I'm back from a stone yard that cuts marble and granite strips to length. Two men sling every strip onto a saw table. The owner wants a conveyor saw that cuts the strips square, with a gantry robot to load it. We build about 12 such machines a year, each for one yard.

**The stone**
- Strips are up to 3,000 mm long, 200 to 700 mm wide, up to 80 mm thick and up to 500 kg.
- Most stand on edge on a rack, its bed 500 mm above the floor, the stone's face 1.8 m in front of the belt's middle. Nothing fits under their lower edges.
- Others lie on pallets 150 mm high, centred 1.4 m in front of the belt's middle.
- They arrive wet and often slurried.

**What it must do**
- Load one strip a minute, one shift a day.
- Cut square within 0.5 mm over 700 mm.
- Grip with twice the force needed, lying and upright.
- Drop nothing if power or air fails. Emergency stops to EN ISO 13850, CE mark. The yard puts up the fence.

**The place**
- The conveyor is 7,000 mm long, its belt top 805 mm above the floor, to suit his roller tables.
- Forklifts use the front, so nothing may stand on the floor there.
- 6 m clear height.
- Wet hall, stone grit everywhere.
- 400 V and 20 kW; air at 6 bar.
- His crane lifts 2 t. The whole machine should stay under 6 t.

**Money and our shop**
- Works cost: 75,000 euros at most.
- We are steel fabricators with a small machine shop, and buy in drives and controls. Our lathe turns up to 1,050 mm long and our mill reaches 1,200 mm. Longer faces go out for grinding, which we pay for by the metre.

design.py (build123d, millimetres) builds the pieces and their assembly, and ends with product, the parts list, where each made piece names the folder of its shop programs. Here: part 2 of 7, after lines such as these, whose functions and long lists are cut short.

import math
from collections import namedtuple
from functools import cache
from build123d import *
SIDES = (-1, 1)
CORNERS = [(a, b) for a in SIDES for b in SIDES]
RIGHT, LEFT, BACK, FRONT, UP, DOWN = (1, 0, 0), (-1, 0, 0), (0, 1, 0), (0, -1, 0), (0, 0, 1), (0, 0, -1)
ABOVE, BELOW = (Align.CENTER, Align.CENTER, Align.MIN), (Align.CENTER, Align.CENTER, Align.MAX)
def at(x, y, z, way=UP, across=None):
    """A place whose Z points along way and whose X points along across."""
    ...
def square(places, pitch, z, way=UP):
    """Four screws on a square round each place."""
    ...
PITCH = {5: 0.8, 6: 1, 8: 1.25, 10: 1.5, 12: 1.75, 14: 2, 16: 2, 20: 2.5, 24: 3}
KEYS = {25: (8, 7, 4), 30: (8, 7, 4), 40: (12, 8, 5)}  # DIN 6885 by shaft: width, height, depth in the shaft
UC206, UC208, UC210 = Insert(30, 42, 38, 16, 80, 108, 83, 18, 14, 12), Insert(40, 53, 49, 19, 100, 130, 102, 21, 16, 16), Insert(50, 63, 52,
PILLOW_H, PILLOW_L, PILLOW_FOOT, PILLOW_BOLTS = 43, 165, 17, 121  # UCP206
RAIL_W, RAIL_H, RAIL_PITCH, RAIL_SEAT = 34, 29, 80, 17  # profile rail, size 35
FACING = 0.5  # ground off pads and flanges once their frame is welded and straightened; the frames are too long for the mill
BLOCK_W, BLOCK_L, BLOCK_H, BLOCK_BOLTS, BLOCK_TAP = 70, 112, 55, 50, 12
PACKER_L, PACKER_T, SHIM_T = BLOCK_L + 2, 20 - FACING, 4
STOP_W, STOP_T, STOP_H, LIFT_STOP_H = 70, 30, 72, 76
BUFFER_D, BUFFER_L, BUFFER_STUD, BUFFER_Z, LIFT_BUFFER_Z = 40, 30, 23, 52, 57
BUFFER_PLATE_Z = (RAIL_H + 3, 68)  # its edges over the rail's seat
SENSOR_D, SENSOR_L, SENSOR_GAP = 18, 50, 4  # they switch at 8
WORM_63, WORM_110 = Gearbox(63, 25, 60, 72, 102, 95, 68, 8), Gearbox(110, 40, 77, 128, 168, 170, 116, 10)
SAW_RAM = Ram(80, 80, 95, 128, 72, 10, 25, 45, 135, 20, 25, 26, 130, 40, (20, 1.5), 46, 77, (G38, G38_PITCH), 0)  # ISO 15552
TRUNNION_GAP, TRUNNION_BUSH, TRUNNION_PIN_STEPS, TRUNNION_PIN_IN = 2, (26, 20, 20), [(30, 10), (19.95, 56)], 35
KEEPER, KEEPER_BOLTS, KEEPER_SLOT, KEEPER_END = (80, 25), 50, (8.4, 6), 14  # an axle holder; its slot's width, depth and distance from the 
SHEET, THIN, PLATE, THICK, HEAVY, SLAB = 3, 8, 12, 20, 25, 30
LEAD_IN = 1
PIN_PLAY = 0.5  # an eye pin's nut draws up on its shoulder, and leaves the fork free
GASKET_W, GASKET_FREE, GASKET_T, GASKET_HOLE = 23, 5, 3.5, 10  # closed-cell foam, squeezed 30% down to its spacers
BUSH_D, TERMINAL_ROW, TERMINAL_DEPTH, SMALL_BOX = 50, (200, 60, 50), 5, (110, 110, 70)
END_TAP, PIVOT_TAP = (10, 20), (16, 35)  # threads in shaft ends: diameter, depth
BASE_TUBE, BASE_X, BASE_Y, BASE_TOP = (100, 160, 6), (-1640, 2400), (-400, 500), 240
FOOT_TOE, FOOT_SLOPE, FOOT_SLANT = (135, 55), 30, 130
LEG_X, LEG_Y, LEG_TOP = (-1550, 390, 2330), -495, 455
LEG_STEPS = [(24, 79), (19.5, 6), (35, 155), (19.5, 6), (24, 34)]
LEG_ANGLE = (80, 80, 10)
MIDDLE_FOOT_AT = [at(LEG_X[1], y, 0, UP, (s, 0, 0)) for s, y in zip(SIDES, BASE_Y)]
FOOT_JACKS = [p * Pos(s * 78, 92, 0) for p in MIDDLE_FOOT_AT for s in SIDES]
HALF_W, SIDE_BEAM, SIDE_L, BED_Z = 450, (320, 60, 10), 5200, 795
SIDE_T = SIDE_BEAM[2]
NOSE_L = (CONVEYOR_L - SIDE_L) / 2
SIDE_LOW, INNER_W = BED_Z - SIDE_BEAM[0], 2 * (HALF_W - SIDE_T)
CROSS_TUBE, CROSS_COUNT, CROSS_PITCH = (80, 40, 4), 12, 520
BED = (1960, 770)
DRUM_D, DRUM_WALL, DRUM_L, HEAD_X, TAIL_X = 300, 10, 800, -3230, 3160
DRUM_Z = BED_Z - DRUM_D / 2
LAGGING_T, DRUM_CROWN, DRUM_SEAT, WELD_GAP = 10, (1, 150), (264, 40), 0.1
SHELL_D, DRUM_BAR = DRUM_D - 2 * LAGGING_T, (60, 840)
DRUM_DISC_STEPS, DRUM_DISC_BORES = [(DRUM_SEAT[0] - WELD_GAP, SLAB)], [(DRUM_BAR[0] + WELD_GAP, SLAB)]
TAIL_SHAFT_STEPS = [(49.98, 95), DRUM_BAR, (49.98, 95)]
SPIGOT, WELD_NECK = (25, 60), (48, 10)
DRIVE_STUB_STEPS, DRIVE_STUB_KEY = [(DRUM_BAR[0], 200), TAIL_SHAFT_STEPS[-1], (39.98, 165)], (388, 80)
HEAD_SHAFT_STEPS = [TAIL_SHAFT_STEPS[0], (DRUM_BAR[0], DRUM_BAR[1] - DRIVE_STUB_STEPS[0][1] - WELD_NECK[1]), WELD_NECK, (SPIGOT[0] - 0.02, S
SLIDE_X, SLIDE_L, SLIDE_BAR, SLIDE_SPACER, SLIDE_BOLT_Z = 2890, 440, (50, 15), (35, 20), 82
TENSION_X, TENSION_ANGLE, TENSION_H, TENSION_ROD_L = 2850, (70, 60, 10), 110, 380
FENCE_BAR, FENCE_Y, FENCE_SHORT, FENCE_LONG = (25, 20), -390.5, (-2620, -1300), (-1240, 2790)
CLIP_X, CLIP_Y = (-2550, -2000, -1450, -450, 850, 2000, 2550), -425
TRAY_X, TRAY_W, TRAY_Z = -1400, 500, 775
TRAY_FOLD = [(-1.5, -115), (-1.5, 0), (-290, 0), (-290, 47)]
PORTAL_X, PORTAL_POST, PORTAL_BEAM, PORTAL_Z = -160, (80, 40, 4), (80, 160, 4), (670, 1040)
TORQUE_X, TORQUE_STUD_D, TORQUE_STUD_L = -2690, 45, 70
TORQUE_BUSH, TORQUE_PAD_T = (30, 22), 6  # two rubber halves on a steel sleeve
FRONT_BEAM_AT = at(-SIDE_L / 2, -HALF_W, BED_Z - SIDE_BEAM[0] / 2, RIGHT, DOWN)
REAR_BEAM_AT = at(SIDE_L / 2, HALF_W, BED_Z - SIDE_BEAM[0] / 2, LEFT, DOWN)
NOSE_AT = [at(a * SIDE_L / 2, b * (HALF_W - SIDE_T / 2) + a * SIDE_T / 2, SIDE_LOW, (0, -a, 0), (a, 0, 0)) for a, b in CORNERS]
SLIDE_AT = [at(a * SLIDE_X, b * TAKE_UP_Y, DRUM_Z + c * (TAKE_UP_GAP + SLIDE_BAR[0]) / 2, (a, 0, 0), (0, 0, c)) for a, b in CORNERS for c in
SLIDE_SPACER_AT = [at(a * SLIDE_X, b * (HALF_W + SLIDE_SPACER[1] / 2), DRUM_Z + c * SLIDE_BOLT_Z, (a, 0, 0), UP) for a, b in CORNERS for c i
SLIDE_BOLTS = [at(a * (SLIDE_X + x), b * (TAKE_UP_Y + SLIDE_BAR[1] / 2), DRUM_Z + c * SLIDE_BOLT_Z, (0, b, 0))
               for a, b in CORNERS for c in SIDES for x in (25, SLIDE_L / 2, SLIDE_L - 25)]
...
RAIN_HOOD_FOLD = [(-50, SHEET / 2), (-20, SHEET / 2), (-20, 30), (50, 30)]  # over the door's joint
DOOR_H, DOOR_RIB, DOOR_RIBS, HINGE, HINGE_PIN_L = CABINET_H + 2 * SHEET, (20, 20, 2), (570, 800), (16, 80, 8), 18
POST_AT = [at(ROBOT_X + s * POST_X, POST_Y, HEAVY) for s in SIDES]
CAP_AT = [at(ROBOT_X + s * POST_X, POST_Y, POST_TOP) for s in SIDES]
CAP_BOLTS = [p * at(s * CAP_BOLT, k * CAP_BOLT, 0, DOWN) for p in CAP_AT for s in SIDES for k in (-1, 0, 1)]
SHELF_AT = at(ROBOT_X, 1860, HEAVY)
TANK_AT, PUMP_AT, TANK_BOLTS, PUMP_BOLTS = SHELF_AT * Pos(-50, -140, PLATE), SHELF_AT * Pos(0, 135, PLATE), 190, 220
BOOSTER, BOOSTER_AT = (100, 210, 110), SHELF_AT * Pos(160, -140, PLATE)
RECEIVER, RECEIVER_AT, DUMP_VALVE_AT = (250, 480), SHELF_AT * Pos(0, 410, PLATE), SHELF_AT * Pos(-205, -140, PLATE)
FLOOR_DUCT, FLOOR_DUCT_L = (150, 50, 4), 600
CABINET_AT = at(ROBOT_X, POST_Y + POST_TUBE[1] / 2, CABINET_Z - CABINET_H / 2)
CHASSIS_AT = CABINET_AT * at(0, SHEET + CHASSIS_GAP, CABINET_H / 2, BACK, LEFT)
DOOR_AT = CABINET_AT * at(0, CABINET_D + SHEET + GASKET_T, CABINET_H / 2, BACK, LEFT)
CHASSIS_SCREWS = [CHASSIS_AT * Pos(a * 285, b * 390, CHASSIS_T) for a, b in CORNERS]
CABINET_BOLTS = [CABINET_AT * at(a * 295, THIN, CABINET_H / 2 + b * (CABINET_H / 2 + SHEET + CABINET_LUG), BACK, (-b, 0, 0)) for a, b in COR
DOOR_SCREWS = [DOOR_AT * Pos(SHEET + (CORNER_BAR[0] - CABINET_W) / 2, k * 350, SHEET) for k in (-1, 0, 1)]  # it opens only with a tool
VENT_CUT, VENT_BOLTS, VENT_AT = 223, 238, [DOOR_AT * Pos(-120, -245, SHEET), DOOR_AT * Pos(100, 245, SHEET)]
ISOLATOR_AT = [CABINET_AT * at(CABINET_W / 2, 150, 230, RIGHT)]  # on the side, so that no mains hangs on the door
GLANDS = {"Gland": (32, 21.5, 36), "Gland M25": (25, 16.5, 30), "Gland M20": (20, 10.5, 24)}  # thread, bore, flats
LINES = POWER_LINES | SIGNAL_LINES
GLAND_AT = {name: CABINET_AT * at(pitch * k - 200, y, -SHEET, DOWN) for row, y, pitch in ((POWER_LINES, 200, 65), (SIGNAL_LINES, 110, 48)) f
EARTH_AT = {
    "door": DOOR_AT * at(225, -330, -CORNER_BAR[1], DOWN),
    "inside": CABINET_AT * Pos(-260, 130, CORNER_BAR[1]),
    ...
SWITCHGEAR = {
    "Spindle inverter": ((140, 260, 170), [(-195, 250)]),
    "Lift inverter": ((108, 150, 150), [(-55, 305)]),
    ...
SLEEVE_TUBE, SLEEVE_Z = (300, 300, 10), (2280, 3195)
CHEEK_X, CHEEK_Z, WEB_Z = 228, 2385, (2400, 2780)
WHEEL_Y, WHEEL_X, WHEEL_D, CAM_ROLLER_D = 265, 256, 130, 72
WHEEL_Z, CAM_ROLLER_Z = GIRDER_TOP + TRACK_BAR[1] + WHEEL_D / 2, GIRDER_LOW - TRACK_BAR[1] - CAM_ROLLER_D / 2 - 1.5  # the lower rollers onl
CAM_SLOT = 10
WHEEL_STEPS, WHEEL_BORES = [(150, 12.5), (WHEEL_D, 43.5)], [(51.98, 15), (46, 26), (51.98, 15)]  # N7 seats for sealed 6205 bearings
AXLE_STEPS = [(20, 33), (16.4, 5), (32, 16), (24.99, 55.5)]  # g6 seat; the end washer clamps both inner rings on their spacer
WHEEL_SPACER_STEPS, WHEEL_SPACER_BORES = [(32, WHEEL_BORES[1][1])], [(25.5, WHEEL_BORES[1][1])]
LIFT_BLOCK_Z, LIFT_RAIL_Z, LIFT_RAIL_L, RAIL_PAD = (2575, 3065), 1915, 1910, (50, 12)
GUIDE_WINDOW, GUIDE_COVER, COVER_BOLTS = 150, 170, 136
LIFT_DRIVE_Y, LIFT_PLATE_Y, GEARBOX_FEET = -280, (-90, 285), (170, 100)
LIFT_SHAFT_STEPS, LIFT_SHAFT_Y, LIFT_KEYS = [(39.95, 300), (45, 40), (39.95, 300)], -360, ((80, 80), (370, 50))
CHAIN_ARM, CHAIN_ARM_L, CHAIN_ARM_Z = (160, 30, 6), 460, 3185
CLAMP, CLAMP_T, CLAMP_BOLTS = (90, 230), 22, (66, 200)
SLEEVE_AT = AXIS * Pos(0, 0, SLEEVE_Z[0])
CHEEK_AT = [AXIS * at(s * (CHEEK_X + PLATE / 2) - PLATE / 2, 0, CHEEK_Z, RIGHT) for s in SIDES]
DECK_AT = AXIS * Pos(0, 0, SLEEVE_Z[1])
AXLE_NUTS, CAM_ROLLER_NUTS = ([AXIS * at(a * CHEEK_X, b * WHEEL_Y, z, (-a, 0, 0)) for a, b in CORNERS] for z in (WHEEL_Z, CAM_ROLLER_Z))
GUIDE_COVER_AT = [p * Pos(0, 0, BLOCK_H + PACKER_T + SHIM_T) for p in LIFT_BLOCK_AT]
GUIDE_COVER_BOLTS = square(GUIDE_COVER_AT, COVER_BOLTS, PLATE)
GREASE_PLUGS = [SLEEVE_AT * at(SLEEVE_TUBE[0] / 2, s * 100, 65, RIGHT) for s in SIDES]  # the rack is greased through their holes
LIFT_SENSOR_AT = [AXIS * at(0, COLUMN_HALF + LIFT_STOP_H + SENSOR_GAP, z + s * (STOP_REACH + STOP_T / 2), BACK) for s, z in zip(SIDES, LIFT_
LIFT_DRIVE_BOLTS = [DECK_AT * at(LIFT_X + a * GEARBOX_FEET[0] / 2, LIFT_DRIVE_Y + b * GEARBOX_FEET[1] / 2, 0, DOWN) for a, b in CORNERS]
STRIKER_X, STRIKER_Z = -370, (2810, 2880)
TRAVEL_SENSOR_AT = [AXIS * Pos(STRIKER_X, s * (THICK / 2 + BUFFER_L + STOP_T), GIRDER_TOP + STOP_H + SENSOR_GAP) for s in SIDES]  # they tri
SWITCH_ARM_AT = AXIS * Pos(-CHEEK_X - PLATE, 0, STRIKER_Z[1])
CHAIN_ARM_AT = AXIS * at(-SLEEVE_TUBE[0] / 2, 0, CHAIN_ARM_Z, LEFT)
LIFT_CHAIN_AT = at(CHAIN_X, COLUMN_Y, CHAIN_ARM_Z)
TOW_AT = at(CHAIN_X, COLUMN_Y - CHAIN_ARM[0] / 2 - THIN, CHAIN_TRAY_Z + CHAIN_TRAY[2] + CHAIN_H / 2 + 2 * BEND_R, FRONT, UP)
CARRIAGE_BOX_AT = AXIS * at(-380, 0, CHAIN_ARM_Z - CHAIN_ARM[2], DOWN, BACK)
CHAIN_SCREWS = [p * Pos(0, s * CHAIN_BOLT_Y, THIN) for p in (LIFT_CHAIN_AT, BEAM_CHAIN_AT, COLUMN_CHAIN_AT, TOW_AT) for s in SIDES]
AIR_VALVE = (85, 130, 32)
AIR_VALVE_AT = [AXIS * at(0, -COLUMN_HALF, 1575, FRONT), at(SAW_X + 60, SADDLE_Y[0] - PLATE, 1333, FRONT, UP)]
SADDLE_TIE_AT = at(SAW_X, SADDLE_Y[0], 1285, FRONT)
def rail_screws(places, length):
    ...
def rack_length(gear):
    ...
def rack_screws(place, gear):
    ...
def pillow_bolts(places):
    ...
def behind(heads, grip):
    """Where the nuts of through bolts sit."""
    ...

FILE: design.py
def trunnions(place, ram):
    return [place * at(s * ram.block / 2, 0, ram.block_t / 2, (s, 0, 0)) for s in SIDES]


def trunnion_pins(place, ram):
    return behind(trunnions(place, ram), TRUNNION_PIN_IN - length_of(TRUNNION_PIN_STEPS))


def trunnion_grubs(place, ram):
    return [place * Pos(s * (ram.block - TRUNNION_PIN_IN) / 2, 0, (ram.block_t + TRUNNION_PIN_STEPS[1][0]) / 2 + 6) for s in SIDES]


def kept_pins(faces):
    """Pins that stand out of faces far enough for a keeper; X points to the slot."""
    return behind(faces, -THIN / 2 - KEEPER_END)


def keepers(faces, d):
    return [p * at(d / 2 - KEEPER_SLOT[1] + KEEPER[1] / 2, 0, 0, UP, BACK) for p in faces]


def keeper_bolts(faces, d):
    return [p * Pos(s * KEEPER_BOLTS / 2, 0, THIN) for p in keepers(faces, d) for s in SIDES]


def rod_nut_at(place, ram, stroke):
    return place * Pos(0, 0, stroke + ram.reach - ram.shank - ram.thread[0] / 2)


def fork(eye, ram):
    return [eye * Pos(0, 0, s * (ram.fork + PLATE) / 2 - PLATE / 2) for s in SIDES]


def chain_links(place, count):
    return [place * Pos(0, 0, CHAIN_FOOT + k * CHAIN_PITCH) for k in range(count)]


def chain_pins(links):
    return [p * at(0, s * (CHAIN_W / 2 - 16), 0, (0, s, 0)) for p in links for s in SIDES]


def lug_screws(places, size):
    return [p * Pos(0, s * (size[1] / 2 + 9), 4) for p in places for s in SIDES]


def receiver_bolts(place):
    return [place * Pos(a * 215, b * 100, THIN) for a, b in CORNERS]


def switchgear_at(name):
    return [CHASSIS_AT * Pos(x, y, CHASSIS_T) for x, y in SWITCHGEAR[name][1]]


def glands_at(name):
    """Each cable takes the smallest gland that it passes."""
    return [GLAND_AT[line] for line, d in LINES.items() if min((bore, size) for size, (_, bore, _) in GLANDS.items() if bore > d)[1] == name]


def length_of(steps):
    return sum(length for _, length in steps)


# ---- Sketches
def outline(*points):
    """A polygon of (x, y) or (x, y, corner radius)."""
    flat = [p[:2] for p in points]
    area = sum(a[0] * b[1] - a[1] * b[0] for a, b in zip(flat, flat[1:] + flat[:1]))
    with BuildSketch() as sketch:
        Polygon(*(flat if area > 0 else flat[::-1]), align=None)
        for x, y, radius in (p for p in points if len(p) == 3):
            fillet(sketch.vertices().sort_by_distance((x, y, 0))[0], radius)
    return sketch.sketch


def span(x0, x1, y0, y1, radius=0):
    return outline(*[(x, y, radius) if radius else (x, y) for x, y in ((x0, y0), (x1, y0), (x1, y1), (x0, y1))])


def rect(w, h, radius=0):
    return span(-w / 2, w / 2, -h / 2, h / 2, radius)


@cache
def ring(d, bore=0):
    with BuildSketch() as sketch:
        Circle(d / 2)
        if bore:
            Circle(bore / 2, mode=Mode.SUBTRACT)
    return sketch.sketch


def slot(x, y, length, width):
    with BuildSketch() as sketch:
        with Locations((x, y)):
            SlotOverall(length, width)
    return sketch.sketch


def tube(w, h, wall):
    with BuildSketch() as sketch:
        RectangleRounded(w, h, 2 * wall)
        RectangleRounded(w - 2 * wall, h - 2 * wall, wall, mode=Mode.SUBTRACT)
    return sketch.sketch


def channel(w, h, wall):
    half = [(w / 2, 0), (w / 2, h), (w / 2 - wall, h), (w / 2 - wall, wall)]
    return outline(*half, *[(-x, y) for x, y in half[::-1]])


def angle(w, h, wall):
    return outline((0, 0), (w, 0), (w, wall), (wall, wall), (wall, h), (0, h))


def folded(line):
    """Sheet along a centre line with square bends, whose inside radius is one thickness."""
    points = [Vector(*p) for p in line]
    normals = [Vector(a.Y - b.Y, b.X - a.X).normalized() for a, b in zip(points, points[1:])]
    faces = []
    for s in SIDES:
        face = [tuple(points[0] + normals[0] * s * SHEET / 2)[:2]]
        for p, a, b in zip(points[1:], normals, normals[1:]):
            corner = p + (a + b) * s * SHEET / 2
            face.append((corner.X, corner.Y, SHEET if a.cross(b).Z * s > 0 else 2 * SHEET))
        faces.append([*face, tuple(points[-1] + normals[-1] * s * SHEET / 2)[:2]])
    return outline(*faces[0], *faces[1][::-1])


def arch(radius, skirt):
    with BuildSketch() as sketch:
        with BuildLine():
            ThreePointArc((radius, 0), (0, radius), (-radius, 0))
            Polyline((-radius, 0), (-radius, -skirt), (radius, -skirt), (radius, 0))
        make_face()
    return sketch.sketch


def wrap(wheels, grow=0):
    """What a belt encloses, anticlockwise round wheels (x, y, radius); a negative radius presses on its back."""
    wheels = [(Vector(x, y), r + grow) for x, y, r in wheels]
    leave = [math.atan2((b - a).Y, (b - a).X) - math.acos((r - q) / (b - a).length) for (a, r), (b, q) in zip(wheels, wheels[1:] + wheels[:1])]

    def rim(k, turn):
        centre, radius = wheels[k % len(wheels)]
        return centre + Vector(math.cos(turn), math.sin(turn)) * radius

    with BuildSketch() as sketch:
        with BuildLine():
            for k, (_, radius) in enumerate(wheels):
                swept = (leave[k] - leave[k - 1]) % math.copysign(math.tau, radius)
                ThreePointArc(rim(k, leave[k - 1]), rim(k, leave[k - 1] + swept / 2), rim(k, leave[k]))
                Line(rim(k, leave[k]), rim(k + 1, leave[k]))
        make_face()
    return sketch.sketch


def involute(gear):
    """Spur teeth of 20 degrees, one of them on +X."""
    pitch, pressure = gear.module * gear.teeth / 2, math.radians(20)
    base, root, tip = pitch * math.cos(pressure), pitch - 1.25 * gear.module, pitch + 1.1 * gear.module

    def flank(radius, side, tooth):
        roll = math.acos(min(base / radius, 1))
        half = (math.pi * gear.module / 2 - BACKLASH) / (2 * pitch) + math.tan(pressure) - pressure - math.tan(roll) + roll
        turn = math.tau * tooth / gear.teeth + side * half * max(base / radius, 1)
        return radius * math.cos(turn), radius * math.sin(turn)

    radii = [base + (tip - base) * (k / 5) ** 1.5 for k in range(6)]
    with BuildSketch() as sketch:
        with BuildLine():
            for k in range(gear.teeth):
                for s in SIDES:
                    Line(flank(root, s, k), flank(base, s, k))
                    Spline(*[flank(r, s, k) for r in radii])
                Line(flank(tip, -1, k), flank(tip, 1, k))
                RadiusArc(flank(root, 1, k), flank(root, -1, k + 1), -root)
        make_face()
    return sketch.sketch


# ---- Features, added to the part that is being built
def drill(place, pattern, d, depth=45, start=0):
    """Holes under a pattern of screw heads, in a piece that lies at place."""
    with Locations(*[place.inverse() * p * Pos(0, 0, -start) for p in pattern]):
        Cylinder(d / 2, depth, align=BELOW, mode=Mode.SUBTRACT)


def drill_blind(place, pattern, d, depth, start=0):
    """Holes that end in the drill's point."""
    drill(place, pattern, d, depth, start)
    with Locations(*[place.inverse() * p * Pos(0, 0, -start - depth) for p in pattern]):
        Cone(0, d / 2, 0.3 * d, align=BELOW, mode=Mode.SUBTRACT)


def tap_blind(place, pattern, d, depth, start=0):
    """Blind threads, with the tap drill's run-out."""
    drill(place, pattern, d, depth, start)
    drill_blind(place, pattern, round(d - PITCH[d] + 0.01, 1), depth + 3 * PITCH[d], start)


def ream_blind(pattern, d, depth, run_out=0):
    drill(Pos(), pattern, d, depth)
    drill_blind(Pos(), pattern, d - 0.5, depth + run_out)


def pierce(d, *points):
    """Holes right through, along Z."""
    with Locations(*(points or [(0, 0)])):
        Cylinder(d / 2, 2000, mode=Mode.SUBTRACT)


def grid(w, h, x=0, y=0):
    return [(x + a * w / 2, y + b * h / 2) for a, b in CORNERS]


def window(sketch):
    layer(sketch, -500, 500, Mode.SUBTRACT)


def layer(sketch, z0, z1, mode=Mode.ADD, place=Pos()):
    extrude(place * Pos(0, 0, z0) * sketch, z1 - z0, mode=mode)


def keyseat(d, middle, length):
    width, _, depth = KEYS[d]
    layer(slot(0, 0, length, width), -depth, 1, Mode.SUBTRACT, at(d / 2, 0, middle, RIGHT, UP))


def keyway(d):
    width, height, depth = KEYS[d]
    window(span(0, d / 2 + height - depth + 0.3, -width / 2, width / 2))


def prism(sketch, length):
    with BuildPart() as part:
        extrude(sketch, length)
    return part.part


def contour(steps, inside=False):
    """(radius, z) along steps of (diameter, length), with a lead-in on every edge that stands out."""
    sign, lead = (-1, LEAD_IN / 2) if inside else (1, LEAD_IN)
    points, z = [], 0
    for k, (d, length) in enumerate(steps):
        r = d / 2
        first = k == 0 or sign * (d - steps[k - 1][0]) > 0
        last = k == len(steps) - 1 or sign * (d - steps[k + 1][0]) > 0
        points += [(r - sign * lead, z), (r, z + lead)] if first else [(r, z)]
        z += length
        points += [(r, z - lead), (r - sign * lead, z)] if last else [(r, z)]
    return points


def turn(steps, bores=None):
    inner = contour(bores, inside=True) if bores else [(0, 0), (0, length_of(steps))]
    revolve(Plane.XZ * outline(*contour(steps), *inner[::-1]), Axis.Z)


def turned(steps, bores=None):
    with BuildPart() as part:
        turn(steps, bores)
    return part.part


# ---- Base
def make_base_rail():
    return prism(tube(*BASE_TUBE), BASE_X[1] - BASE_X[0])


def make_base_cross():
    return prism(tube(*BASE_TUBE), BASE_Y[1] - BASE_Y[0] - BASE_TUBE[0])


def make_rail_cap():
    with BuildPart() as cap:
        extrude(rect(*BASE_TUBE[:2], 12), SHEET)
        pierce(6, (0, -60))  # drain
    return cap.part


def make_foot_stub():
    return prism(tube(*BASE_TUBE), BASE_TOP - BASE_TUBE[1] - PLATE)


def make_foot_sole():
    with BuildPart() as sole:
        extrude(span(-175, FOOT_TOE[0] + 10, -70, 110, 10), PLATE)
        pierce(18, (-120, 84), (90, 84))  # M16 floor anchors
    return sole.part


def make_middle_sole():
    with BuildPart() as sole:
        extrude(rect(200, 240, 10), PLATE)
        pierce(18, (0, -92), (0, 92))  # M16 floor anchors
        drill(MIDDLE_FOOT_AT[0], FOOT_JACKS[:2], 16, start=-PLATE)  # levelling screws
    return sole.part


def make_foot_cheek():
    (x, z), low = FOOT_TOE, BASE_TOP - BASE_TUBE[1]
    top = (x - FOOT_SLANT * math.sin(math.radians(FOOT_SLOPE)), z + FOOT_SLANT * math.cos(math.radians(FOOT_SLOPE)))
    return prism(outline((-160, PLATE), (x, PLATE), (x, z), top, (-8, top[1]), (-8, low), (-160, low)), THIN)


def make_foot_toe():
    return prism(span(0, FOOT_SLANT, -BASE_TUBE[0] / 2, BASE_TUBE[0] / 2), THIN)


def make_leg_pad():
    with BuildPart() as pad:
        extrude(span(-65, 65, -40, 120, 12), HEAVY)
        pierce(24)
    return pad.part


def make_leg_screw():
    with BuildPart() as screw:
        turn(LEG_STEPS)
        drill(Pos(), [at(20, 0, 160, RIGHT)], 10)  # for a tommy bar
    return screw.part


def make_rear_leg():
    return prism(tube(*BASE_TUBE), SIDE_LOW - PLATE - BASE_TOP)


def make_leg_cap():
    with BuildPart() as cap:
        extrude(rect(240, 170, 10), PLATE)
        drill(LEG_CAP_AT[0], LEG_BOLTS[:2], 12)
    return cap.part


# ---- Conveyor
def make_front_beam():
    with BuildPart() as beam:
        extrude(channel(*SIDE_BEAM), SIDE_L)
        drill(FRONT_BEAM_AT, ROLLER_BOLTS, 11)
        drill(FRONT_BEAM_AT, CLIP_BOLTS + TRAY_BOLTS, 10, 50)
        drill(FRONT_BEAM_AT, PORTAL_BOLTS, 8)
    return beam.part


def make_rear_beam():
    with BuildPart() as beam:
        extrude(channel(*SIDE_BEAM), SIDE_L)
        drill(REAR_BEAM_AT, ROLLER_BOLTS, 11)
        drill(REAR_BEAM_AT, PORTAL_BOLTS, 8)
        drill(REAR_BEAM_AT, lug_screws(STOP_STATION_AT, STOP_STATION), 5)
        drill(REAR_BEAM_AT, LEG_BOLTS, 10)
        drill(REAR_BEAM_AT, [EARTH_AT["conveyor"]], 6)
    return beam.part


def make_nose_plate():
    top, low, high = SIDE_BEAM[0], DRUM_Z - SIDE_LOW - 35, DRUM_Z - SIDE_LOW + 35
    with BuildPart() as plate:
        extrude(outline((0, 0), (785, 0, 125), (785, low), (305, low, 25), (305, high, 25), (745, high), (770, 258), (NOSE_L, 258, 28), (NOSE_L, top, 28), (0, top)), SIDE_T)
        drill(NOSE_AT[0], ROLLER_BOLTS, 11)
        drill(NOSE_AT[0], SLIDE_BOLTS + TENSION_BOLTS, 10)
    return plate.part


def make_cross_member():
    return prism(tube(*CROSS_TUBE), INNER_W)


def make_bed_plate():
    """Wider than the belt, so that the slurry runs off beside the return run."""
    return prism(rect(*BED), SIDE_T)


def make_leg_bracket():
    with BuildPart() as bracket:
        extrude(angle(*LEG_ANGLE), 80, both=True)
        drill(Pos(), [at(-LEG_Y - HALF_W, 0, 0, FRONT)], 25, 12)
    return bracket.part


def make_drum_shell():
    """Bored at each end for a disc."""
    r, (seat, depth) = SHELL_D / 2, DRUM_SEAT
    end = [(r - DRUM_WALL, depth), (seat / 2, depth), (seat / 2, LEAD_IN), (seat / 2 + LEAD_IN, 0), (r, 0)]
    with BuildPart() as shell:
        revolve(Plane.XZ * outline(*end, *[(x, DRUM_L - z) for x, z in end[::-1]]), Axis.Z)
    return shell.part


def make_drum_disc():
    with BuildPart() as disc:
        turn(DRUM_DISC_STEPS, DRUM_DISC_BORES)
        pierce(14, (-110, 0), (110, 0))  # vents and drains
    return disc.part


def make_tail_shaft():
    return turned(TAIL_SHAFT_STEPS)


def make_head_shaft():
    return turned(HEAD_SHAFT_STEPS)


def make_drive_stub():
    with BuildPart() as stub:
        turn(DRIVE_STUB_STEPS)
        ream_blind([at(0, 0, 0, DOWN)], *SPIGOT, 2)
        keyseat(WORM_110.bore, *DRIVE_STUB_KEY)
    return stub.part


def make_slide_bar():
    with BuildPart() as bar:
        extrude(rect(*SLIDE_BAR), SLIDE_L)
        drill(SLIDE_AT[0], SLIDE_BOLTS[:3], 11)
    return bar.part


def make_slide_spacer():
    with BuildPart() as bar:
        extrude(rect(*SLIDE_SPACER), SLIDE_L)
        drill(SLIDE_SPACER_AT[0], SLIDE_BOLTS[:3], 11)
    return bar.part


def make_tension_bracket():
    with BuildPart() as bracket:
        extrude(angle(*TENSION_ANGLE), TENSION_H)
        drill(TENSION_AT[0], TENSION_BOLTS[:2], 11)
        drill(TENSION_AT[0], OUTER_TENSION_NUTS[:1], 17.5)
    return bracket.part


def make_torque_stud():
    with BuildPart() as stud:
        extrude(ring(TORQUE_STUD_D), TORQUE_STUD_L - TORQUE_PAD_T)
        tap_blind(Pos(), [Pos(0, 0, TORQUE_STUD_L - TORQUE_PAD_T)], 16, 30)
    return stud.part


def make_torque_arm():
    reach = TORQUE_X - HEAD_X
    with BuildPart() as arm:
        extrude(outline((-90, -90, 20), (90, -90), (reach + 80, -35, 20), (reach + 80, 35, 20), (90, 90), (-90, 90, 20)), PLATE)
        pierce(70)
        drill(TORQUE_ARM_AT, BELT_DRIVE_BOLTS, 12)
        window(slot(reach, 0, 112, TORQUE_BUSH[0]))
    return arm.part


def make_long_fence():
    return prism(rect(*FENCE_BAR), FENCE_LONG[1] - FENCE_LONG[0])


def make_short_fence():
    return prism(rect(*FENCE_BAR), FENCE_SHORT[1] - FENCE_SHORT[0])


def make_fence_clip():
    edge = FENCE_Y - FENCE_BAR[0] / 2 - CLIP_Y
    with BuildPart() as clip:
        extrude(outline((-30, -23, 8), (30, -23, 8), (30, edge), (-30, edge)), THIN)
        pierce(12)
    return clip.part


def make_tray():
    with BuildPart() as tray:
        extrude(folded(TRAY_FOLD), TRAY_W)
        drill(TRAY_AT, TRAY_BOLTS, 11)
    return tray.part


def make_tray_cheek():
    (_, low), (reach, top) = TRAY_FOLD[0], TRAY_FOLD[-1]
    return prism(outline((0, low), (0, top), (reach - 5, top, 3), (reach - 5, -8, 3), (-30, low)), SHEET)


def make_portal_post():
    return prism(tube(*PORTAL_POST), PORTAL_Z[1] - PORTAL_Z[0])


def make_portal_foot():
    with BuildPart() as foot:
        extrude(rect(*PORTAL_FOOT, 6), THIN)
        drill(PORTAL_FOOT_AT[0], PORTAL_BOLTS[:4], 9)
    return foot.part


def make_edge_tab():
    with BuildPart() as tab:
        extrude(outline((0, -EDGE_TAB / 2), (0, EDGE_TAB / 2), (-EDGE_TAB, EDGE_TAB / 2, 8), (-EDGE_TAB, -EDGE_TAB / 2, 8)), THIN)
        drill(EDGE_TAB_AT, EDGE_SENSOR_AT, SENSOR_D, start=-SENSOR_L)
    return tab.part


def make_portal_beam():
    with BuildPart() as beam:
        extrude(tube(*PORTAL_BEAM), 2 * PORTAL_HALF)
        drill(PORTAL_BEAM_AT, [PORTAL_BOX_AT], 25)
        drill(PORTAL_BEAM_AT, lug_screws([PORTAL_BOX_AT], PORTAL_BOX), 5)
    return beam.part


def make_portal_cap():
    return prism(rect(*PORTAL_BEAM[:2], 8), SHEET)


def make_portal_entry():
    with BuildPart() as cap:
        add(make_portal_cap())
        pierce(BUSH_D)
    return cap.part


# ---- Saw stand
def make_stand_sole():
    with BuildPart() as sole:
        extrude(rect(*STAND_SOLE, 20), THICK)
        pierce(30, *grid(730, 650))  # M24 floor anchors
        drill(STAND_SOLE_AT, STAND_JACKS, 20, start=-THICK)
    return sole.part


def make_stand_side():
    with BuildPart() as side:
        extrude(outline((0, 0), (STAND_HEEL - STAND_Y[0], 0), (STAND_Y[1] - STAND_Y[0], STAND_H), (0, STAND_H)), THIN)
        drill(STAND_SIDE_AT[1], lug_screws([SAW_BOX_AT], SAW_BOX) + lug_screws(SUPPLY_VALVE_AT, SUPPLY_VALVE), 5)
        drill(STAND_SIDE_AT[1], [EARTH_AT["stand"]], 6)
    return side.part


def make_stand_front():
    return prism(span(THIN - STAND_W / 2, STAND_W / 2 - THIN, 0, STAND_H), THIN)


def make_stand_back():
    with BuildPart() as back:
        extrude(span(THIN - STAND_W / 2, STAND_W / 2 - THIN, 2, STAND_H / math.cos(math.radians(STAND_LEAN))), THIN)
        window(span(-170, 170, 350, 950, 60))  # hand hole
    return back.part


def make_stand_cap():
    with BuildPart() as cap:
        extrude(rect(*STAND_CAP, 15), FLANGE_T)
        drill(STAND_CAP_AT, ARM_BOLTS, 16)
        drill(STAND_CAP_AT, ARM_DOWELS, DOWEL[0])
    return cap.part


def make_arm_foot():
    with BuildPart() as foot:
        extrude(rect(*STAND_CAP, 15), FLANGE_T)
        drill(ARM_FOOT_AT, ARM_BOLTS, 17.5)
        drill(ARM_FOOT_AT, ARM_DOWELS, DOWEL[0])
    return foot.part


def make_saw_arm():
    with BuildPart() as arm:
        extrude(tube(*ARM_TUBE), ARM_Y[1] - ARM_Y[0])
        drill(ARM_AT, ARM_OUTLET, BUSH_D)
        drill(ARM_AT, square(ARM_OUTLET, CONDUIT_BOLTS, 0), 5)
    return arm.part


def make_arm_end():
    with BuildPart() as end:
        extrude(rect(*ARM_TUBE[:2], 20), PLATE)
        pierce(BUSH_D)
        drill(ARM_END_AT[0], PANEL_BOLTS, 8)
    return end.part


def ground_pad(bar, length):
    """A bar along Z whose +Y face is ground, and left bare of paint."""
    w, h = bar
    extrude(span(-w / 2, w / 2, -h / 2, h / 2 - FACING), length)


def make_rail_seat():
    with BuildPart() as seat:
        ground_pad(SEAT_BAR, SEAT_L)
        tap_blind(RAIL_SEAT_AT[0], rail_screws(FEED_RAIL_AT[:1], FEED_RAIL_L), 8, 18, RAIL_SEAT)
    return seat.part


def make_rack_seat():
    with BuildPart() as seat:
        ground_pad(RACK_SEAT_BAR, rack_length(FEED_GEAR))
        tap_blind(RACK_SEAT_AT, rack_screws(FEED_RACK_AT, FEED_GEAR), 8, 18, FEED_GEAR.width)
    return seat.part


def make_rail_guard():
    return prism(angle(*GUARD_ANGLE), ARM_Y[1] - ARM_Y[0])


def stop_block(height, buffer):
    with BuildPart() as block:  # welded on once the rail seats are ground
        extrude(rect(STOP_W, STOP_T), height)
        drill(Pos(), [at(0, STOP_T / 2, buffer, BACK)], 8)
    return block.part


def make_stop_block():
    return stop_block(STOP_H, BUFFER_Z)


def rack(gear):
    m, top, slope = gear.module, gear.width / 2, math.tan(math.radians(20))
    mouth, floor = math.pi * m / 4 + m * slope, math.pi * m / 4 - 1.25 * m * slope
    gap = [(top, -mouth), (top - 2.25 * m, -floor), (top - 2.25 * m, floor), (top, mouth)]
    teeth = [(x, z + (k + 0.5) * math.pi * m) for k in range(gear.rack_teeth) for x, z in gap]
    with BuildPart() as bar:
        layer(outline((-top, 0), (top, 0), *teeth, (top, rack_length(gear)), (-top, rack_length(gear))), -top, top, place=at(0, 0, 0, FRONT))
        drill(Pos(), rack_screws(Pos(), gear), 9)
    return bar.part


def make_feed_rack():
    return rack(FEED_GEAR)


def make_rod_holder():
    root = SAW_X + ARM_TUBE[0] / 2 - DOG_X
    with BuildPart() as holder:
        extrude(outline((root, -20), (20, -20, 8), (20, 20, 8), (root, 20)), PLATE)
        pierce(DOG_ROD_HOLE)
        drill(Pos(), [at(0, 20, PLATE / 2, BACK)], 6, 20)
    return holder.part


def make_dog_rod():
    return prism(ring(DOG_ROD_D, DOG_ROD_D - 2 * DOG_ROD_WALL), DOG_ROD_Y[1] - DOG_ROD_Y[0])


def make_dog():
    with BuildPart() as dog:
        turn([DOG], DOG_BORE)
        drill(Pos(), [at(20, 0, DOG[1] / 2, RIGHT)], 6, 20)
    return dog.part


def make_panel_case():
    with BuildPart() as case:
        extrude(folded(PANEL_FOLD), PANEL_W - 2 * SHEET)
        drill(PANEL_CASE_AT, PANEL_BOLTS, 9)
        drill(PANEL_CASE_AT, ARM_END_AT[:1], BUSH_D, start=-30)
    return case.part


def make_panel_side():
    return prism(outline((-PANEL_D, -PANEL_H / 2), (0, -PANEL_H / 2, 2 * SHEET), (0, PANEL_H / 2, 2 * SHEET), (-PANEL_D, PANEL_H / 2)), SHEET)


def make_terminal_pad():
    with BuildPart() as pad:  # no screw goes through the case
        extrude(rect(40, TERMINAL_ROW[1] + 36, 4), PLATE)
        drill(Pos(), lug_screws([Pos(0, 0, PLATE)], TERMINAL_ROW), 5)
    return pad.part


def make_corner_block():
    with BuildPart() as block:
        extrude(rect(CORNER_BAR[0], CORNER_BAR[0]), CORNER_BAR[1])
        tap_blind(Pos(), [Pos(0, 0, CORNER_BAR[1])], 6, 15)
    return block.part


def rim(w, h, thickness, place, screws, hole):
    """A sealing frame, or the gasket that is glued on it."""
    with BuildPart() as frame:
        extrude(rect(w, h, 5), thickness)
        window(rect(w - 2 * GASKET_W, h - 2 * GASKET_W, 5))
        drill(place, screws, hole, start=-thickness)
    return frame.part


def make_panel_frame():
    return rim(PANEL_W, PANEL_H, SHEET, PANEL_FACE_AT, PANEL_SCREWS, 6.6)


def make_panel_gasket():
    return rim(PANEL_W, PANEL_H, GASKET_FREE, PANEL_FACE_AT, PANEL_SCREWS, GASKET_HOLE)


def make_panel_face():
    with BuildPart() as face:
        extrude(rect(PANEL_W, PANEL_H, 5), SHEET)
        drill(PANEL_FACE_AT, PANEL_SCREWS, 6.6)
        drill(PANEL_FACE_AT, BUTTON_AT + SELECTOR_AT + STOP_BUTTON_AT, BUTTON_HOLE)  # IEC 60947-5-1, 22 mm
        window(PANEL_FACE_AT.inverse() * SCREEN_AT * rect(*SCREEN_CUT, 2))
    return face.part

# ---- Saddle and saw head
def saddle_profile():
    front, rear, top = *SADDLE_Y, ROOF_Z - PIVOT_Z
    return outline((front, 100), (PIVOT_Y - 15, -28, 20), (PIVOT_Y + 35, -28, 20), (PIVOT_Y + 35, 40, 20), (-20, 130, 30), (-20, 270, 30), (rear, 400), (rear, top), (front, top))


def make_right_cheek():
    with BuildPart() as cheek:
        extrude(saddle_profile(), PLATE)
        pierce(16.5, (PIVOT_Y, 0))
    return cheek.part


def make_left_cheek():
    with BuildPart() as cheek:
        add(make_right_cheek())
        drill(SADDLE_CHEEK_AT[0], trunnions(SAW_RAM_AT, SAW_RAM)[1:], TRUNNION_BUSH[0], start=-20)
    return cheek.part


def make_saddle_roof():
    with BuildPart() as roof:
        extrude(rect(2 * (SADDLE_HALF + THICK), SADDLE_Y[1] - SADDLE_Y[0]), PLATE)
        drill(ROOF_AT, FEED_BLOCK_SCREWS, 9)
        drill(ROOF_AT, FEED_PLATE_BOLTS, 10)
        drill(ROOF_AT, lug_screws([SADDLE_BOX_AT], SMALL_BOX), 5)
        drill(ROOF_AT, [FEED_PLATE_AT], 120)
    return roof.part


def make_saddle_brow():
    half = SADDLE_HALF + THICK
    return prism(outline((-half, -60), (-SADDLE_HALF, -60), (-SADDLE_HALF, 0), (SADDLE_HALF, 0), (SADDLE_HALF, -60), (half, -60), (half, 50, 10), (-half, 50, 48)), PLATE)


def make_brow_boss():
    return prism(arch(44, 4), THICK)


def make_saddle_tie():
    left = SAW_RAM_X - SAW_RAM.block / 2 - TRUNNION_GAP - PLATE - SAW_X
    with BuildPart() as tie:
        extrude(span(left, SADDLE_HALF + PLATE, 0, 98, 6), PLATE)
        drill(SADDLE_TIE_AT, lug_screws(AIR_VALVE_AT[1:], AIR_VALVE), 5)
    return tie.part


def make_conduit_stand():
    """Open at both ends, where the cables leave for their motors."""
    with BuildPart() as stand:
        extrude(tube(*CONDUIT_STAND), CONDUIT_FLANGE[0])
        drill(CONDUIT_STAND_AT, SADDLE_INLET, BUSH_D, 20)
        drill(CONDUIT_STAND_AT, square(SADDLE_INLET, CONDUIT_BOLTS, 0), 5, 20)
    return stand.part


def make_ram_lug():
    root = SADDLE_Y[0] - SAW_RAM_Y
    with BuildPart() as lug:
        extrude(outline((root, -48), (30, -30, 20), (30, 30, 20), (root, 45)), PLATE)
        pierce(TRUNNION_BUSH[0])
    return lug.part


def make_sensor_tab():
    with BuildPart() as tab:
        extrude(outline((0, 0), (62, 0, 8), (62, 95, 8), (0, 95)), THIN)
        drill(SENSOR_TAB_AT, FEED_SENSOR_AT, SENSOR_D, start=-SENSOR_L)
    return tab.part


def make_packer():
    with BuildPart() as packer:  # a little longer than its guide block, so that a buffer plate clears the wiper
        extrude(span(-BLOCK_W / 2, BLOCK_W / 2, 0, PACKER_T), PACKER_L / 2, both=True)
        drill(Pos(), square([at(0, 0, 0, BACK)], BLOCK_BOLTS, PACKER_T), 9)
        drill(Pos(), [at(0, PACKER_T, 0, BACK)], 8)
    return packer.part


def make_buffer_plate():
    """Welded along its top and sides to a packer's end; it keeps the buffer off the guide block's plastic end cap."""
    return prism(span(-BLOCK_W / 2, BLOCK_W / 2, *BUFFER_PLATE_Z, 3), THIN)


def make_shim():
    with BuildPart() as shim:
        extrude(rect(80, BLOCK_W, 3), SHIM_T)
        pierce(9, (0, 0), *grid(BLOCK_BOLTS, BLOCK_BOLTS))
    return shim.part


def make_feed_plate():
    with BuildPart() as plate:
        extrude(span(-68, 68, -125, 155, 15), SLAB)
        pierce(50)
        drill(FEED_PLATE_AT, FEED_PLATE_BOLTS, 12)
        drill(FEED_PLATE_AT, FEED_DRIVE_BOLTS, 9)
    return plate.part


def make_feed_pinion():
    with BuildPart() as pinion:
        turn(FEED_PINION_STEPS)
        layer(involute(FEED_GEAR), -1, 300, Mode.INTERSECT)
        keyseat(WORM_63.bore, *FEED_PINION_KEY)
        tap_blind(Pos(), [Pos(0, 0, length_of(FEED_PINION_STEPS))], *END_TAP)
    return pinion.part


def make_end_washer():
    return prism(ring(33, 11), HOOD_T)


def make_rocker_shaft():
    with BuildPart() as shaft:
        turn([(UC206.bore, 2 * SADDLE_HALF)])
        tap_blind(Pos(), [at(0, 0, 0, DOWN), at(0, 0, 2 * SADDLE_HALF)], *PIVOT_TAP)
    return shaft.part


def make_rocker_plate():
    with BuildPart() as plate:
        extrude(span(0, ROCKER_X[1] - ROCKER_X[0], 0, ROCKER_Y[1] - ROCKER_Y[0]), PLATE)
        drill(ROCKER_AT, SAW_MOTOR_BOLTS, 13.5)
        drill(ROCKER_AT, lug_screws([MANIFOLD_AT], MANIFOLD), 5)
        drill(ROCKER_AT, pillow_bolts(ROCKER_PILLOW_AT), 15.5)
    return plate.part


def make_rocker_rib():
    return prism(span(0, ROCKER_X[1] - ROCKER_X[0], 0, 45), PLATE)


def make_hood_bracket():
    low, edge = SAW_MOTOR_H + PLATE, SPINDLE_Y - ROCKER_Y[0] - PLATE
    with BuildPart() as bracket:
        extrude(outline((-150, low), (edge, low), (edge, 190, 15), (-100, 190, 15)), PLATE)
        drill(HOOD_AT, HOOD_BOLTS, 9)
    return bracket.part


def make_rocker_lug():
    with BuildPart() as lug:
        extrude(outline((-45, -PILLOW_H), (45, -PILLOW_H), (22, 25, 18), (-22, 25, 18)), PLATE)
        pierce(SAW_RAM.pin)
    return lug.part


def trunnion_block(ram, opening):
    extrude(rect(ram.block, ram.side + 5, 8), ram.block_t)
    pierce(opening)
    pierce(ram.screw + 1, *grid(ram.bolts, ram.bolts))


def make_saw_trunnion():
    with BuildPart() as block:
        trunnion_block(SAW_RAM, SAW_RAM.collar + 2)
        drill(Pos(), trunnions(Pos(), SAW_RAM), TRUNNION_BUSH[1], SAW_RAM.block / 2 - 10)
        drill(Pos(), trunnion_grubs(Pos(), SAW_RAM), 6, 15, -5)
    return block.part


def make_trunnion_pin():
    return turned(TRUNNION_PIN_STEPS)


def eye_pin_steps(ram):
    return [(ram.pin + 10, 10), (ram.pin - 0.04, ram.fork + 2 * PLATE + PIN_PLAY), (13, 4), (16, 24)]


def make_saw_eye_pin():
    return turned(eye_pin_steps(SAW_RAM))


def make_inner_flange():
    with BuildPart() as flange:  # keyed; a tommy bar holds it while the disc is changed
        turn(INNER_FLANGE_STEPS, INNER_FLANGE_BORES)
        keyway(DISC_BORE)
        (d, thickness), _ = INNER_FLANGE_STEPS
        drill(Pos(), [at(0, s * d / 2, thickness / 2, (0, s, 0)) for s in SIDES], 8, d / 2)
    return flange.part


def make_outer_flange():
    return turned(OUTER_FLANGE_STEPS, OUTER_FLANGE_BORES)


def make_hood_back():
    with BuildPart() as back:
        extrude(arch(HOOD_R, HOOD_SKIRT), HOOD_T)
        pierce(64)
        drill(HOOD_AT, HOOD_BOLTS, 9)
        drill(HOOD_AT, NOZZLE_AT[:1], 10.5)
    return back.part


def make_hood_rim():
    with BuildPart() as rim:
        extrude(arch(HOOD_R, HOOD_SKIRT), HOOD_W)
        window(arch(HOOD_R - SHEET, HOOD_SKIRT))
        drill(HOOD_AT * Pos(0, 0, HOOD_T), FLAP_SCREWS, 7)
    return rim.part


def make_hood_stud():
    with BuildPart() as stud:
        extrude(ring(HOOD_STUD_D), HOOD_W)
        tap_blind(Pos(), [Pos(0, 0, HOOD_W)], 8, 16)
    return stud.part


def make_hood_cover():
    with BuildPart() as cover:
        extrude(arch(HOOD_R, HOOD_SKIRT), HOOD_T)
        drill(HOOD_COVER_AT, HOOD_SCREWS, 9)
        drill(HOOD_COVER_AT, NOZZLE_AT[1:], 10.5)
    return cover.part


def make_splash_flap():
    with BuildPart() as flap:
        extrude(span(-60, 120, -106, 16, 8), HOOD_T)
        drill(FLAP_AT, FLAP_SCREWS, 6.6)
    return flap.part


def make_flap_strip():
    with BuildPart() as strip:
        extrude(rect(120, 32, 4), HOOD_T)
        drill(FLAP_AT, FLAP_SCREWS, 6.6)
    return strip.part


# ---- Robot stand and beam
def make_post_sole():
    with BuildPart() as sole:
        extrude(outline((-170, -330, 20), (200, -330), (720, -170, 20), (720, 170, 20), (170, 170, 40), (170, 710, 20), (-170, 710, 20)), HEAVY)
        pierce(28, (-110, -270), (130, -270), (670, -115), (670, 115), (-60, 660), (60, 660))  # M24 floor anchors
    return sole.part


def make_post():
    with BuildPart() as post:
        extrude(tube(*POST_TUBE), POST_TOP - HEAVY)
        for place in POST_AT:  # drilled for either side
            drill(place, CABINET_BOLTS, 10, 35)
        drill(POST_AT[0], [EARTH_AT["post"]], 6, 20)
    return post.part


def make_post_tie():
    return prism(tube(*TIE_TUBE), GIRDER_GAP)


def make_flare_plate():
    return prism(outline((0, 0), (FLARE_W, 0), (0, FLARE_H)), THIN)


def make_flare_cover():
    return prism(span(0, math.hypot(FLARE_W, FLARE_H), -90, 90), THIN)


def make_rear_brace():
    with BuildPart() as brace:
        layer(tube(*BRACE_TUBE), -200, BRACE_L + 200)
        split(bisect_by=Plane(Rot(0, BRACE_LEAN, 0)), keep=Keep.TOP)
        split(bisect_by=Plane(Pos(0, 0, BRACE_L) * Rot(0, BRACE_LEAN - 90, 0)), keep=Keep.BOTTOM)
    return brace.part


def make_post_cap():
    with BuildPart() as cap:
        extrude(rect(CAP_W, CAP_W, 12), THICK)
        drill(CAP_AT[0], CAP_BOLTS, 22)
    return cap.part


def make_girder_foot():
    with BuildPart() as foot:
        extrude(rect(CAP_W, CAP_W, 12), THICK)
        drill(CAP_AT[0], CAP_BOLTS, 20)
    return foot.part


def gusset(w, h):
    return prism(outline((10, 0), (w, 0), (w, 10), (10, h), (0, h), (0, 10)), THIN)


def make_gusset():
    return gusset(*GUSSET)


def make_cable_duct():
    return prism(channel(*DUCT_TUBE), DUCT_L)


def make_duct_top():
    return prism(span(0, DUCT_TUBE[1], 0, POST_TOP - DUCT_Z - 2 * DUCT_L + 10), SHEET)


def make_floor_duct():
    return prism(tube(*FLOOR_DUCT), FLOOR_DUCT_L)


def make_pump_shelf():
    with BuildPart() as shelf:
        extrude(span(-240, 240, -280, 530, 10), PLATE)
        drill(SHELF_AT, square([TANK_AT], TANK_BOLTS, 0) + receiver_bolts(RECEIVER_AT) + square([PUMP_AT], PUMP_BOLTS, 0), 10)
        drill(SHELF_AT, lug_screws([BOOSTER_AT], BOOSTER) + lug_screws([DUMP_VALVE_AT], SUPPLY_VALVE), 5)
    return shelf.part


def make_girder():
    return prism(tube(*GIRDER_TUBE), GIRDER_Y[1] - GIRDER_Y[0])


def make_diaphragm():
    return prism(tube(*DIAPHRAGM_TUBE), GIRDER_GAP)


def make_beam_end():
    return prism(rect(2 * POST_X + GIRDER_TUBE[0], GIRDER_TUBE[1], 15), THIN)


def make_track():
    return prism(rect(*TRACK_BAR), TRACK_Y[1] - TRACK_Y[0])


def make_idler_ear():
    face, top = GIRDER_Y[0] - THIN - IDLER_Y, GIRDER_TOP - PULLEY_Z
    with BuildPart() as ear:
        extrude(outline((face, top - 120), (face, top), (150, top), (150, 80, 8), (-150, 80, 8), (-150, top), (face - 40, top - 120)), PLATE)
        window(slot(0, 0, 90, 55))
        for x, y in grid(UC206.bolts, UC206.bolts):  # the belt is tensioned in these slots
            window(slot(x, y, 50, 12))
    return ear.part


def make_drive_deck():
    return prism(rect(800, 300, 10), THIN)


def drive_ear_profile():
    low = GIRDER_TOP + THIN - PULLEY_Z
    return outline((-100, low), (100, low), (65, 70, 15), (-65, 70, 15))


def make_gearbox_ear():
    with BuildPart() as ear:
        extrude(drive_ear_profile(), PLATE)
        pierce(50)
        pierce(9, *grid(WORM_63.bolts, WORM_63.bolts))
    return ear.part


def make_bearing_ear():
    with BuildPart() as ear:
        extrude(drive_ear_profile(), PLATE)
        pierce(50)
        pierce(10, *grid(UC206.bolts, UC206.bolts))
    return ear.part


def make_idler_shaft():
    with BuildPart() as shaft:
        turn(IDLER_SHAFT_STEPS)
        keyseat(UC206.bore, *IDLER_KEY)
    return shaft.part


def make_drive_shaft():
    with BuildPart() as shaft:
        turn(DRIVE_SHAFT_STEPS)
        keyseat(WORM_63.bore, *DRIVE_KEYS[0])
        keyseat(UC206.bore, *DRIVE_KEYS[1])
    return shaft.part


def make_chain_tray():
    return prism(channel(*CHAIN_TRAY), CHAIN_TRAY_Y[1] - CHAIN_TRAY_Y[0])


def make_chain_anchor():
    with BuildPart() as anchor:
        extrude(rect(CHAIN_H, CHAIN_W - 10), THIN)
        pierce(CHAIN_HOLE)
        pierce(8, (0, -CHAIN_BOLT_Y), (0, CHAIN_BOLT_Y))
    return anchor.part


def make_cabinet_body():
    with BuildPart() as body:
        extrude(folded(CABINET_FOLD), CABINET_H)
        drill(CABINET_AT, ISOLATOR_AT, BUTTON_HOLE)
    return body.part


def make_cabinet_end():
    with BuildPart() as end:
        extrude(outline((-CABINET_W / 2, 0, 2 * SHEET), (CABINET_W / 2, 0, 2 * SHEET), (CABINET_W / 2, CABINET_D), (-CABINET_W / 2, CABINET_D)), SHEET)
    return end.part


def make_gland_plate():
    with BuildPart() as plate:
        add(make_cabinet_end())
        for name, (thread, _, _) in GLANDS.items():
            drill(CABINET_AT * Pos(0, 0, -SHEET), glands_at(name), thread + 0.5)
    return plate.part


def make_chassis_spacer():
    return prism(ring(30, 8), CHASSIS_GAP)


def make_cabinet_lug():
    with BuildPart() as lug:  # outside the seal
        extrude(outline((-25, -CABINET_LUG), (25, -CABINET_LUG), (25, 20, 8), (-25, 20, 8)), THIN)
        pierce(12)
    return lug.part


def make_chassis_plate():
    with BuildPart() as plate:
        extrude(rect(608, 830, 5), CHASSIS_T)
        drill(CHASSIS_AT, CHASSIS_SCREWS, 10)
        for name, (size, _) in SWITCHGEAR.items():
            drill(CHASSIS_AT, lug_screws(switchgear_at(name), size), 5)
    return plate.part


def make_cabinet_frame():
    return rim(CABINET_W, DOOR_H, SHEET, DOOR_AT, DOOR_SCREWS, 6.6)


def make_rain_hood():
    return prism(folded(RAIN_HOOD_FOLD), CABINET_W)


def make_door_gasket():
    return rim(CABINET_W, DOOR_H, GASKET_FREE, DOOR_AT, DOOR_SCREWS, GASKET_HOLE)


def make_door_stile():
    return prism(tube(*DOOR_RIB), DOOR_RIBS[1] - DOOR_RIB[0])


def make_door_rail():
    return prism(tube(*DOOR_RIB), DOOR_RIBS[0] + DOOR_RIB[0])


def make_cabinet_door():
    with BuildPart() as door:
        extrude(rect(CABINET_W, DOOR_H, 4), SHEET)
        drill(DOOR_AT, DOOR_SCREWS, 6.6)
        drill(DOOR_AT, square(VENT_AT, VENT_BOLTS, 0), 5.5)
        for place in VENT_AT:
            window(DOOR_AT.inverse() * place * rect(VENT_CUT, VENT_CUT, 5))
    return door.part


# ---- Carriage
def make_sleeve():
    with BuildPart() as sleeve:
        extrude(tube(*SLEEVE_TUBE), SLEEVE_Z[1] - SLEEVE_Z[0])
        drill(SLEEVE_AT, GUIDE_COVER_AT, GUIDE_WINDOW)
        drill(SLEEVE_AT, GUIDE_COVER_BOLTS, 12)
        drill(SLEEVE_AT, GREASE_PLUGS, 10)
        drill(SLEEVE_AT, LIFT_SENSOR_AT, SENSOR_D, start=-20)
    return sleeve.part


def make_guide_cover():
    """Goes on from outside with its shim and packer; the guide block is greased through it."""
    with BuildPart() as cover:
        extrude(rect(GUIDE_COVER, GUIDE_COVER, 8), PLATE)
        pierce(13.5, *grid(COVER_BOLTS, COVER_BOLTS))
        pierce(9, (0, 0), *grid(BLOCK_BOLTS, BLOCK_BOLTS))
    return cover.part


def make_carriage_web():
    return prism(span(0, CHEEK_X - SLEEVE_TUBE[0] / 2, 0, WEB_Z[1] - WEB_Z[0]), PLATE)


def make_carriage_cheek():
    half = [(335, 0, 15), (335, 575, 25), (200, 575, 15), (160, STRIKER_Z[1] - CHEEK_Z)]
    with BuildPart() as cheek:
        extrude(outline(*half, *[(-x, *rest) for x, *rest in half[::-1]]), PLATE)
        drill(CHEEK_AT[0], AXLE_NUTS, 20.5)
        for s in SIDES:
            window(Pos(s * WHEEL_Y, CAM_ROLLER_Z - CHEEK_Z) * Rot(0, 0, 90) * slot(0, 0, 20.5 + CAM_SLOT, 20.5))
        window(Pos(0, LIFT_BLOCK_Z[0] - CHEEK_Z) * rect(GUIDE_COVER + 12, GUIDE_COVER + 12, 12))  # the guide cover passes here
    return cheek.part


def make_deck():
    with BuildPart() as deck:
        extrude(outline((-165, -165, 10), (-40, -165), (-40, -380, 10), (290, -380, 10), (290, LIFT_PLATE_Y[1]), (-40, LIFT_PLATE_Y[1]), (-165, 165, 10)), PLATE)
        window(span(-139, 110, -72, 139, 10))
        drill(DECK_AT, LIFT_DRIVE_BOLTS, 13.5)
    return deck.part


def make_deck_gusset():
    return gusset(215, 190)


def make_side_gusset():
    return gusset(130, 150)


def bearing_plate(profile):
    with BuildPart() as plate:
        extrude(profile, PLATE)
        pierce(94)
        pierce(12, *grid(UC208.bolts, UC208.bolts))
    return plate.part


def make_front_bearing_plate():
    return bearing_plate(outline((-100, -WORM_110.foot), (140, -WORM_110.foot), (140, 115, 10), (-70, 115, 10)))


def make_rear_bearing_plate():
    return bearing_plate(outline((-100, -170), (-50, -240), (70, -240), (150, -140), (150, 105, 10), (-100, 105, 10)))


def make_push_lug():
    with BuildPart() as lug:
        extrude(outline((-20, -10), (20, -10), (20, 16, 6), (-20, 16, 6)), PLATE)
        pierce(10)
    return lug.part


def make_clamp_seat():
    with BuildPart() as seat:
        extrude(rect(*CLAMP), PLATE)
        pierce(9, *grid(*CLAMP_BOLTS))
    return seat.part


def make_striker():
    return prism(span(-160, 0, 0, STRIKER_Z[1] - STRIKER_Z[0]), THICK)


def make_switch_arm():
    sleeve = CHEEK_X + PLATE - SLEEVE_TUBE[0] / 2
    with BuildPart() as arm:  # it also ties the striker to the sleeve
        extrude(outline((-160, -95, 10), (sleeve, -95), (sleeve, 95), (-160, 95, 10)), THIN)
        drill(SWITCH_ARM_AT, TRAVEL_SENSOR_AT, SENSOR_D, start=-SENSOR_L)
    return arm.part


def make_chain_arm():
    with BuildPart() as arm:
        extrude(channel(*CHAIN_ARM), CHAIN_ARM_L)
        drill(CHAIN_ARM_AT, CHAIN_SCREWS[:2], 8)
        drill(CHAIN_ARM_AT, lug_screws([CARRIAGE_BOX_AT], SMALL_BOX), 5)
        drill(CHAIN_ARM_AT, [LIFT_CHAIN_AT], CHAIN_HOLE)
    return arm.part


def make_tow_plate():
    with BuildPart() as plate:
        extrude(span(-CHAIN_H / 2, CHAIN_ARM_Z - TOW_AT.position.Z, -CHAIN_W / 2, CHAIN_W / 2, 8), THIN)
        pierce(CHAIN_HOLE)
        pierce(8, (0, -CHAIN_BOLT_Y), (0, CHAIN_BOLT_Y))
    return plate.part


def make_wheel():
    return turned(WHEEL_STEPS, WHEEL_BORES)


def make_wheel_spacer():
    return turned(WHEEL_SPACER_STEPS, WHEEL_SPACER_BORES)


def make_wheel_axle():
    with BuildPart() as axle:
        turn(AXLE_STEPS)
        tap_blind(Pos(), [Pos(0, 0, length_of(AXLE_STEPS))], *END_TAP)
    return axle.part


def make_lift_shaft():
    with BuildPart() as shaft:
        turn(LIFT_SHAFT_STEPS)
        for key in LIFT_KEYS:
            keyseat(UC208.bore, *key)
    return shaft.part
